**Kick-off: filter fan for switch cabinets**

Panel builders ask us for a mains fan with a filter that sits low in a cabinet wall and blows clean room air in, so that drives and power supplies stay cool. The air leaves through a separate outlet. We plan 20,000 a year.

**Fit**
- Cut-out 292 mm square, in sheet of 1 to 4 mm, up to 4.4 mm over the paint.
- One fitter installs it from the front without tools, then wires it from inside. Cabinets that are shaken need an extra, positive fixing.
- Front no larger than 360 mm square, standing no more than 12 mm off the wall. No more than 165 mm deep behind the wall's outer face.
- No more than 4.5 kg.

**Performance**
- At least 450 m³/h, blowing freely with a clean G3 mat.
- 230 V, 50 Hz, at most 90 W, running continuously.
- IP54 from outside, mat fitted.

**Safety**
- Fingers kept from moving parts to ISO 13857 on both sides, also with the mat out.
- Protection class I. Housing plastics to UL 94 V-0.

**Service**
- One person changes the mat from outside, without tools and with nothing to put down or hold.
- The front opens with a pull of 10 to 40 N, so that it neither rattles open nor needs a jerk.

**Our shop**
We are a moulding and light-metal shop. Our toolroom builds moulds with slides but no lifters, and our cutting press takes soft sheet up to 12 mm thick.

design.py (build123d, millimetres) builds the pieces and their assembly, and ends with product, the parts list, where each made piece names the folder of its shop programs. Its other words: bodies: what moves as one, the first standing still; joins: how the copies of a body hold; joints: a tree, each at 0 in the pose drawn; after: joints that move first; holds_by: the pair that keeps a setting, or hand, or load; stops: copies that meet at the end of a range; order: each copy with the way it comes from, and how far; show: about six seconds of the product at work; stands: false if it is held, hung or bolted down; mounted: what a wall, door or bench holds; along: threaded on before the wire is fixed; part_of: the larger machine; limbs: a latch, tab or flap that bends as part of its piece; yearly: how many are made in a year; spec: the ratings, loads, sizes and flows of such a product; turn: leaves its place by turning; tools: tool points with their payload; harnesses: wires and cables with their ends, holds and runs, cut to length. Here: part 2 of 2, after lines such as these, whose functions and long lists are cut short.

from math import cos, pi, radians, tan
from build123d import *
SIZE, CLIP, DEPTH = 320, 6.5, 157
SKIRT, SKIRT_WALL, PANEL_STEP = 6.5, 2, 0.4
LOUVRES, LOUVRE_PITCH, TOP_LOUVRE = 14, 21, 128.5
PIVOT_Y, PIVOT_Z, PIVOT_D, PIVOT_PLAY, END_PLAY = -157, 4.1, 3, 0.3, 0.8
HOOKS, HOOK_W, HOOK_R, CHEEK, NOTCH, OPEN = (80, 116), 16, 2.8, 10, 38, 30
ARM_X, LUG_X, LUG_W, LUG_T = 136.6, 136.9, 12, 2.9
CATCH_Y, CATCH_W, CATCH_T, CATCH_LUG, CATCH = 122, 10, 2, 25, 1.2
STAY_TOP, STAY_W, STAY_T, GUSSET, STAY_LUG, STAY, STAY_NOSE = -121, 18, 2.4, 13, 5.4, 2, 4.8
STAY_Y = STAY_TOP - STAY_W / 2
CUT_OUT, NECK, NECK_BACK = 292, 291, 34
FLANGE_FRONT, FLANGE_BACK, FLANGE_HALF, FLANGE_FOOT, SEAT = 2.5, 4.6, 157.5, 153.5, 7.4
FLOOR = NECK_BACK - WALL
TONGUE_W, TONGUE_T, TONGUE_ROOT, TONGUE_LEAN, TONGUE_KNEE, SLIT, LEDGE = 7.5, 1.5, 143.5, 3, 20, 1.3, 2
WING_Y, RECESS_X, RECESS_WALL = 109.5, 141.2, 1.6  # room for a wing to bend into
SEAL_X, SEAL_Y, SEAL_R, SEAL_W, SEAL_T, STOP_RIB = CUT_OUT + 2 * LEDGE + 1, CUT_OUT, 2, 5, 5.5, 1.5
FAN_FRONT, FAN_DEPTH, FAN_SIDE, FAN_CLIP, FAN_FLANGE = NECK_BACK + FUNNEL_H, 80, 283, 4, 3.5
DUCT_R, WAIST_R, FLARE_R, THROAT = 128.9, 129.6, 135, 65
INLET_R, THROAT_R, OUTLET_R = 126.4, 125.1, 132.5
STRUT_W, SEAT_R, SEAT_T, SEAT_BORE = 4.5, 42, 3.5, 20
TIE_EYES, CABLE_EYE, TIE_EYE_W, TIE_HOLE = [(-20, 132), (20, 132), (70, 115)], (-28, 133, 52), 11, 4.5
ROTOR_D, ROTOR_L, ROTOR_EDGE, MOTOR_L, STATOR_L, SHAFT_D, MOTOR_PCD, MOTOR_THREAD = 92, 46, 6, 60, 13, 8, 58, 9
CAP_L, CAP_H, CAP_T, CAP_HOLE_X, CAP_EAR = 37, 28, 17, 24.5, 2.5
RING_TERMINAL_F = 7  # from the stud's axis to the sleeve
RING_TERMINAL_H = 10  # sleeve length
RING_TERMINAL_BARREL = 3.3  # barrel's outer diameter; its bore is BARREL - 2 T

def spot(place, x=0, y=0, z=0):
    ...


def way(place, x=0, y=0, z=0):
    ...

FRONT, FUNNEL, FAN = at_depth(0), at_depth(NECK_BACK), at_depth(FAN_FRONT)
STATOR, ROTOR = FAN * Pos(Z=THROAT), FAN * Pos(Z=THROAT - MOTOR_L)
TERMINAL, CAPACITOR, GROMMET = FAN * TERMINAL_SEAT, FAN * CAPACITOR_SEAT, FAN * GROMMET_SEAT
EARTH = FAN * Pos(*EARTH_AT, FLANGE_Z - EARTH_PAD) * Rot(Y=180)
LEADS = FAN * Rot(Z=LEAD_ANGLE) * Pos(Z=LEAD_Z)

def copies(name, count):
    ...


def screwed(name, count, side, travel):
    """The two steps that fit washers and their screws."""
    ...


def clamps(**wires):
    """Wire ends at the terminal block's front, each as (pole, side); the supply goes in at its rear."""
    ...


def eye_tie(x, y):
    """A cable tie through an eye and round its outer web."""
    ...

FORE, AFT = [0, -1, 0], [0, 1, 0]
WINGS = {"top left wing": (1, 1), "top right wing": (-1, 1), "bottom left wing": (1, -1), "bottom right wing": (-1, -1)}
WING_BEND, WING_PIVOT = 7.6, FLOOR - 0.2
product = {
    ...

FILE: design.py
    "joints": [
        {"name": "fan", "type": "hinge", "on": "housing", "moves": "impeller", "at": spot(STATOR, z=-STATOR_L / 2), "axis": FORE},
        {"name": "tilt", "type": "hinge", "on": "housing", "moves": "cover", "at": spot(FRONT, 0, PIVOT_Y, PIVOT_Z), "axis": [1, 0, 0],
         "range": [0, OPEN], "holds_by": ["Cover-1", "Base-1"], "after": {"left catch": 4, "right catch": 4}},  # the pull itself bends them
    ],
    "stops": [{"joint": "tilt", "at": OPEN, "between": [stay, "Base-1"]} for stay in ("left stay", "right stay")],
    "limbs": [  # each bends along its length and in the wall at its root, not about one line
        {"name": f"{hand} {arm}", "of": "Cover-1", "at": spot(FRONT, side * (ARM_X - 1), y, SKIRT), "axis": [0, 0, -side], "range": [0, bend],
         "box": [[side * ARM_X - 3, y - width, SKIRT + 0.1], [side * ARM_X + 3, y + width, FLOOR]]}
        for hand, side in (("left", 1), ("right", -1))
        for arm, y, width, bend in (("catch", CATCH_Y, CATCH_W, 5), ("stay", STAY_Y, STAY_W / 2 + GUSSET, 6))
    ] + [
        {"name": name, "of": "Base-1", "at": spot(FRONT, side * (TONGUE_ROOT + TONGUE_T / 2), up * (WING_Y + NECK / 2) / 2, WING_PIVOT),
         "axis": [0, 0, side], "range": [0, WING_BEND],
         "box": list(zip(sorted((side * (TONGUE_ROOT - 0.2), side * (SEAL_X / 2 - 0.2))), sorted((up * (WING_Y + SLIT / 2), up * NECK / 2)),
                         (SEAT, WING_PIVOT)))}
        for name, (side, up) in WINGS.items()
    ],
    "harnesses": [
        {"name": "Motor leads", "after": "Block screw-1",
         "ends": {"motor": {"on": "Motor stator-1", "by": "lead", "at": spot(LEADS, SEAT_R), "out": way(LEADS, 1), "row": way(LEADS, 0, 1), "pitch": 1.8},
                  "x1": clamps(L=(0, 1), N=(1, -1), Z=(2, -1))},
         "holds": {"strut": {"tie": "Fan frame-1", "at": spot(LEADS, 90, 0, 5), "along": way(LEADS, 1)},
                   "side": eye_tie(*TIE_EYES[2]), "top": eye_tie(*TIE_EYES[0])},
         "runs": [{"via": ["motor", 49, "strut", 125, spot(LEADS, THROAT_R - 4), spot(LEADS, WAIST_R + 5), spot(LEADS, 148, 0, -15), "side", 94,
                           spot(FAN, 48, 122.5, 7), spot(FAN, 20, 130, 7), "top", 92, spot(FAN, -48, 122.5, 7), spot(FAN, -70, 116, 0), "x1"], "cover": "sleeve"}],
         "wires": [["L", "x1.L", "motor.1", "0.5 mm2 brown", 0.36], ["N", "x1.N", "motor.2", "0.5 mm2 blue", 0.3],
                   ["Z", "x1.Z", "motor.3", "0.5 mm2 black", 0.25]]},
        {"name": "Capacitor and earth leads", "after": "Block screw-1",
         "ends": {"cap": {"on": "Capacitor-1", "by": "lead", "at": spot(CAPACITOR, 0, CAP_H / 2, CAP_T / 2), "out": way(CAPACITOR, 0, 1),
                          "row": way(CAPACITOR, 1), "pitch": CAP_L / 2},
                  "earth": {"on": "Earth screw-1", "drawn": "Earth lug-1", "by": "ring M4",
                            "at": spot(EARTH, RING_TERMINAL_F + RING_TERMINAL_H, 0, RING_TERMINAL_BARREL / 2), "out": way(EARTH, 1)},
                  "x1": clamps(N=(1, 1), Z=(2, 1), PE=(3, -1))},
         "holds": {"top": eye_tie(*TIE_EYES[1])},
         "runs": [{"via": ["cap", 123, spot(FAN, 72, 113, 35), spot(FAN, 48, 123, 16), "top", 124, spot(FAN, -20, 131, 13),
                           spot(FAN, -48, 123, 12), spot(FAN, -68, 121, 3), "x1"], "cover": "sleeve"}, ["earth", 95, "top"]],
         "wires": [["Z", "x1.Z", "cap.1", "0.5 mm2 black", 0.25], ["N", "x1.N", "cap.2", "0.5 mm2 blue", 0.25],
                   ["PE", "x1.PE", "earth.1", "0.75 mm2 green-yellow"]]},
    ],
    "order": [
        {"group": "impeller", "steps": [{"put": ["Impeller hub-1"]}, {"put": ["Impeller-1"], "from": FORE, "travel": 45}]},
        {"group": "fan", "steps": [
            {"put": ["Fan frame-1"]},
            {"put": ["Grommet-1"], "from": way(GROMMET, z=1), "travel": 12},
            {"put": ["Motor stator-1", "Motor rotor-1"], "from": FORE, "travel": 80},
            *screwed("Motor", 4, AFT, 30),
            {"put": ["@impeller"], "from": FORE, "travel": 70},
            *screwed("Hub", 4, FORE, 20),
            {"put": ["Earth lug-1", "Lug sleeve-1"], "from": FORE, "travel": 90},
            *screwed("Earth", 1, FORE, 90),
            {"put": ["Capacitor-1"], "from": FORE, "travel": 90},
            *screwed("Capacitor", 1, FORE, 90),
            {"put": ["Terminal block-1", "Terminal contacts-1"], "from": way(TERMINAL, z=1), "travel": 40},
            *screwed("Block", 2, way(TERMINAL, z=1), 40),
        ]},
        {"group": "funnel", "steps": [{"put": ["Carrier-1"]}, {"put": copies("Insert", 4), "from": AFT, "travel": 25},
                                      {"put": ["Gasket-1"], "from": FORE, "travel": 10}]},
        {"group": "front", "steps": [{"put": ["Cover-1"]}, {"put": ["Badge-1"], "from": FORE, "travel": 10}]},
        {"put": ["Base-1"]},
        {"put": ["Seal-1"], "from": AFT, "travel": 50},
        {"put": ["@funnel"], "from": AFT, "travel": 30},
        {"put": copies("Carrier screw", 4), "from": AFT, "travel": 40},
        {"put": ["@fan"], "from": AFT, "travel": 30},
        *[{"put": [f"Fan {part}-{n + 1}"], "path": [way(FAN, z=20), way(FAN, y=up)]}
          for part in ("washer", "screw") for n, up in enumerate((-20, 20, -20, 20))],
        {"put": ["Guard-1"], "from": AFT, "travel": 20},
        *screwed("Guard", 4, AFT, 20),
        {"put": ["Filter mat-1"], "from": FORE, "travel": 45},
        {"put": ["@front"], "turn": {"at": spot(FRONT, 0, PIVOT_Y, PIVOT_Z), "axis": [1, 0, 0], "angle": 80},
         "path": [way(Rot(X=80), z=20)]},
    ],
    "show": [
        {"move": dict.fromkeys(WINGS, WING_BEND), "seconds": 0.4},
        {"move": dict.fromkeys(WINGS, 0), "seconds": 0.2},
        {"move": {"fan": 1440}, "seconds": 3, "steady": True},
        {"move": {"left catch": 4, "right catch": 4}, "seconds": 0.2},
        {"move": {"tilt": OPEN}, "seconds": 1.4},
        {"move": {"tilt": 0}, "seconds": 1.2},
        {"move": {"left catch": 0, "right catch": 0}, "seconds": 0.2},
    ],
    "stands": False,
    "mounted": ["Base-1"],
    "part_of": "switch cabinet",
    "spec": {
        "size": [SIZE, DEPTH, SIZE], "grams": 3900, "volts": 230, "hz": 50, "amps": 0.36, "watts": 80, "watts_lost": 50,
        "ip": 54,  # from outside, in the cabinet wall and with the mat; the rear is IP20
        "cooling": "forced air", "mates": [["Base-1", f"cutout {CUT_OUT}"]],
        "flows": [{"of": "air", "bar": 0.001, "in": spot(FRONT, 50, TOP_LOUVRE - 5.3 * LOUVRE_PITCH, 3), "out": spot(FAN, 90, 20, FAN_DEPTH)}],
        "swap": {"pull": FORE, "grip": "Cover-1", "release": "tilt", "live": False, "tools": False},  # the mat then lifts out
    },
}
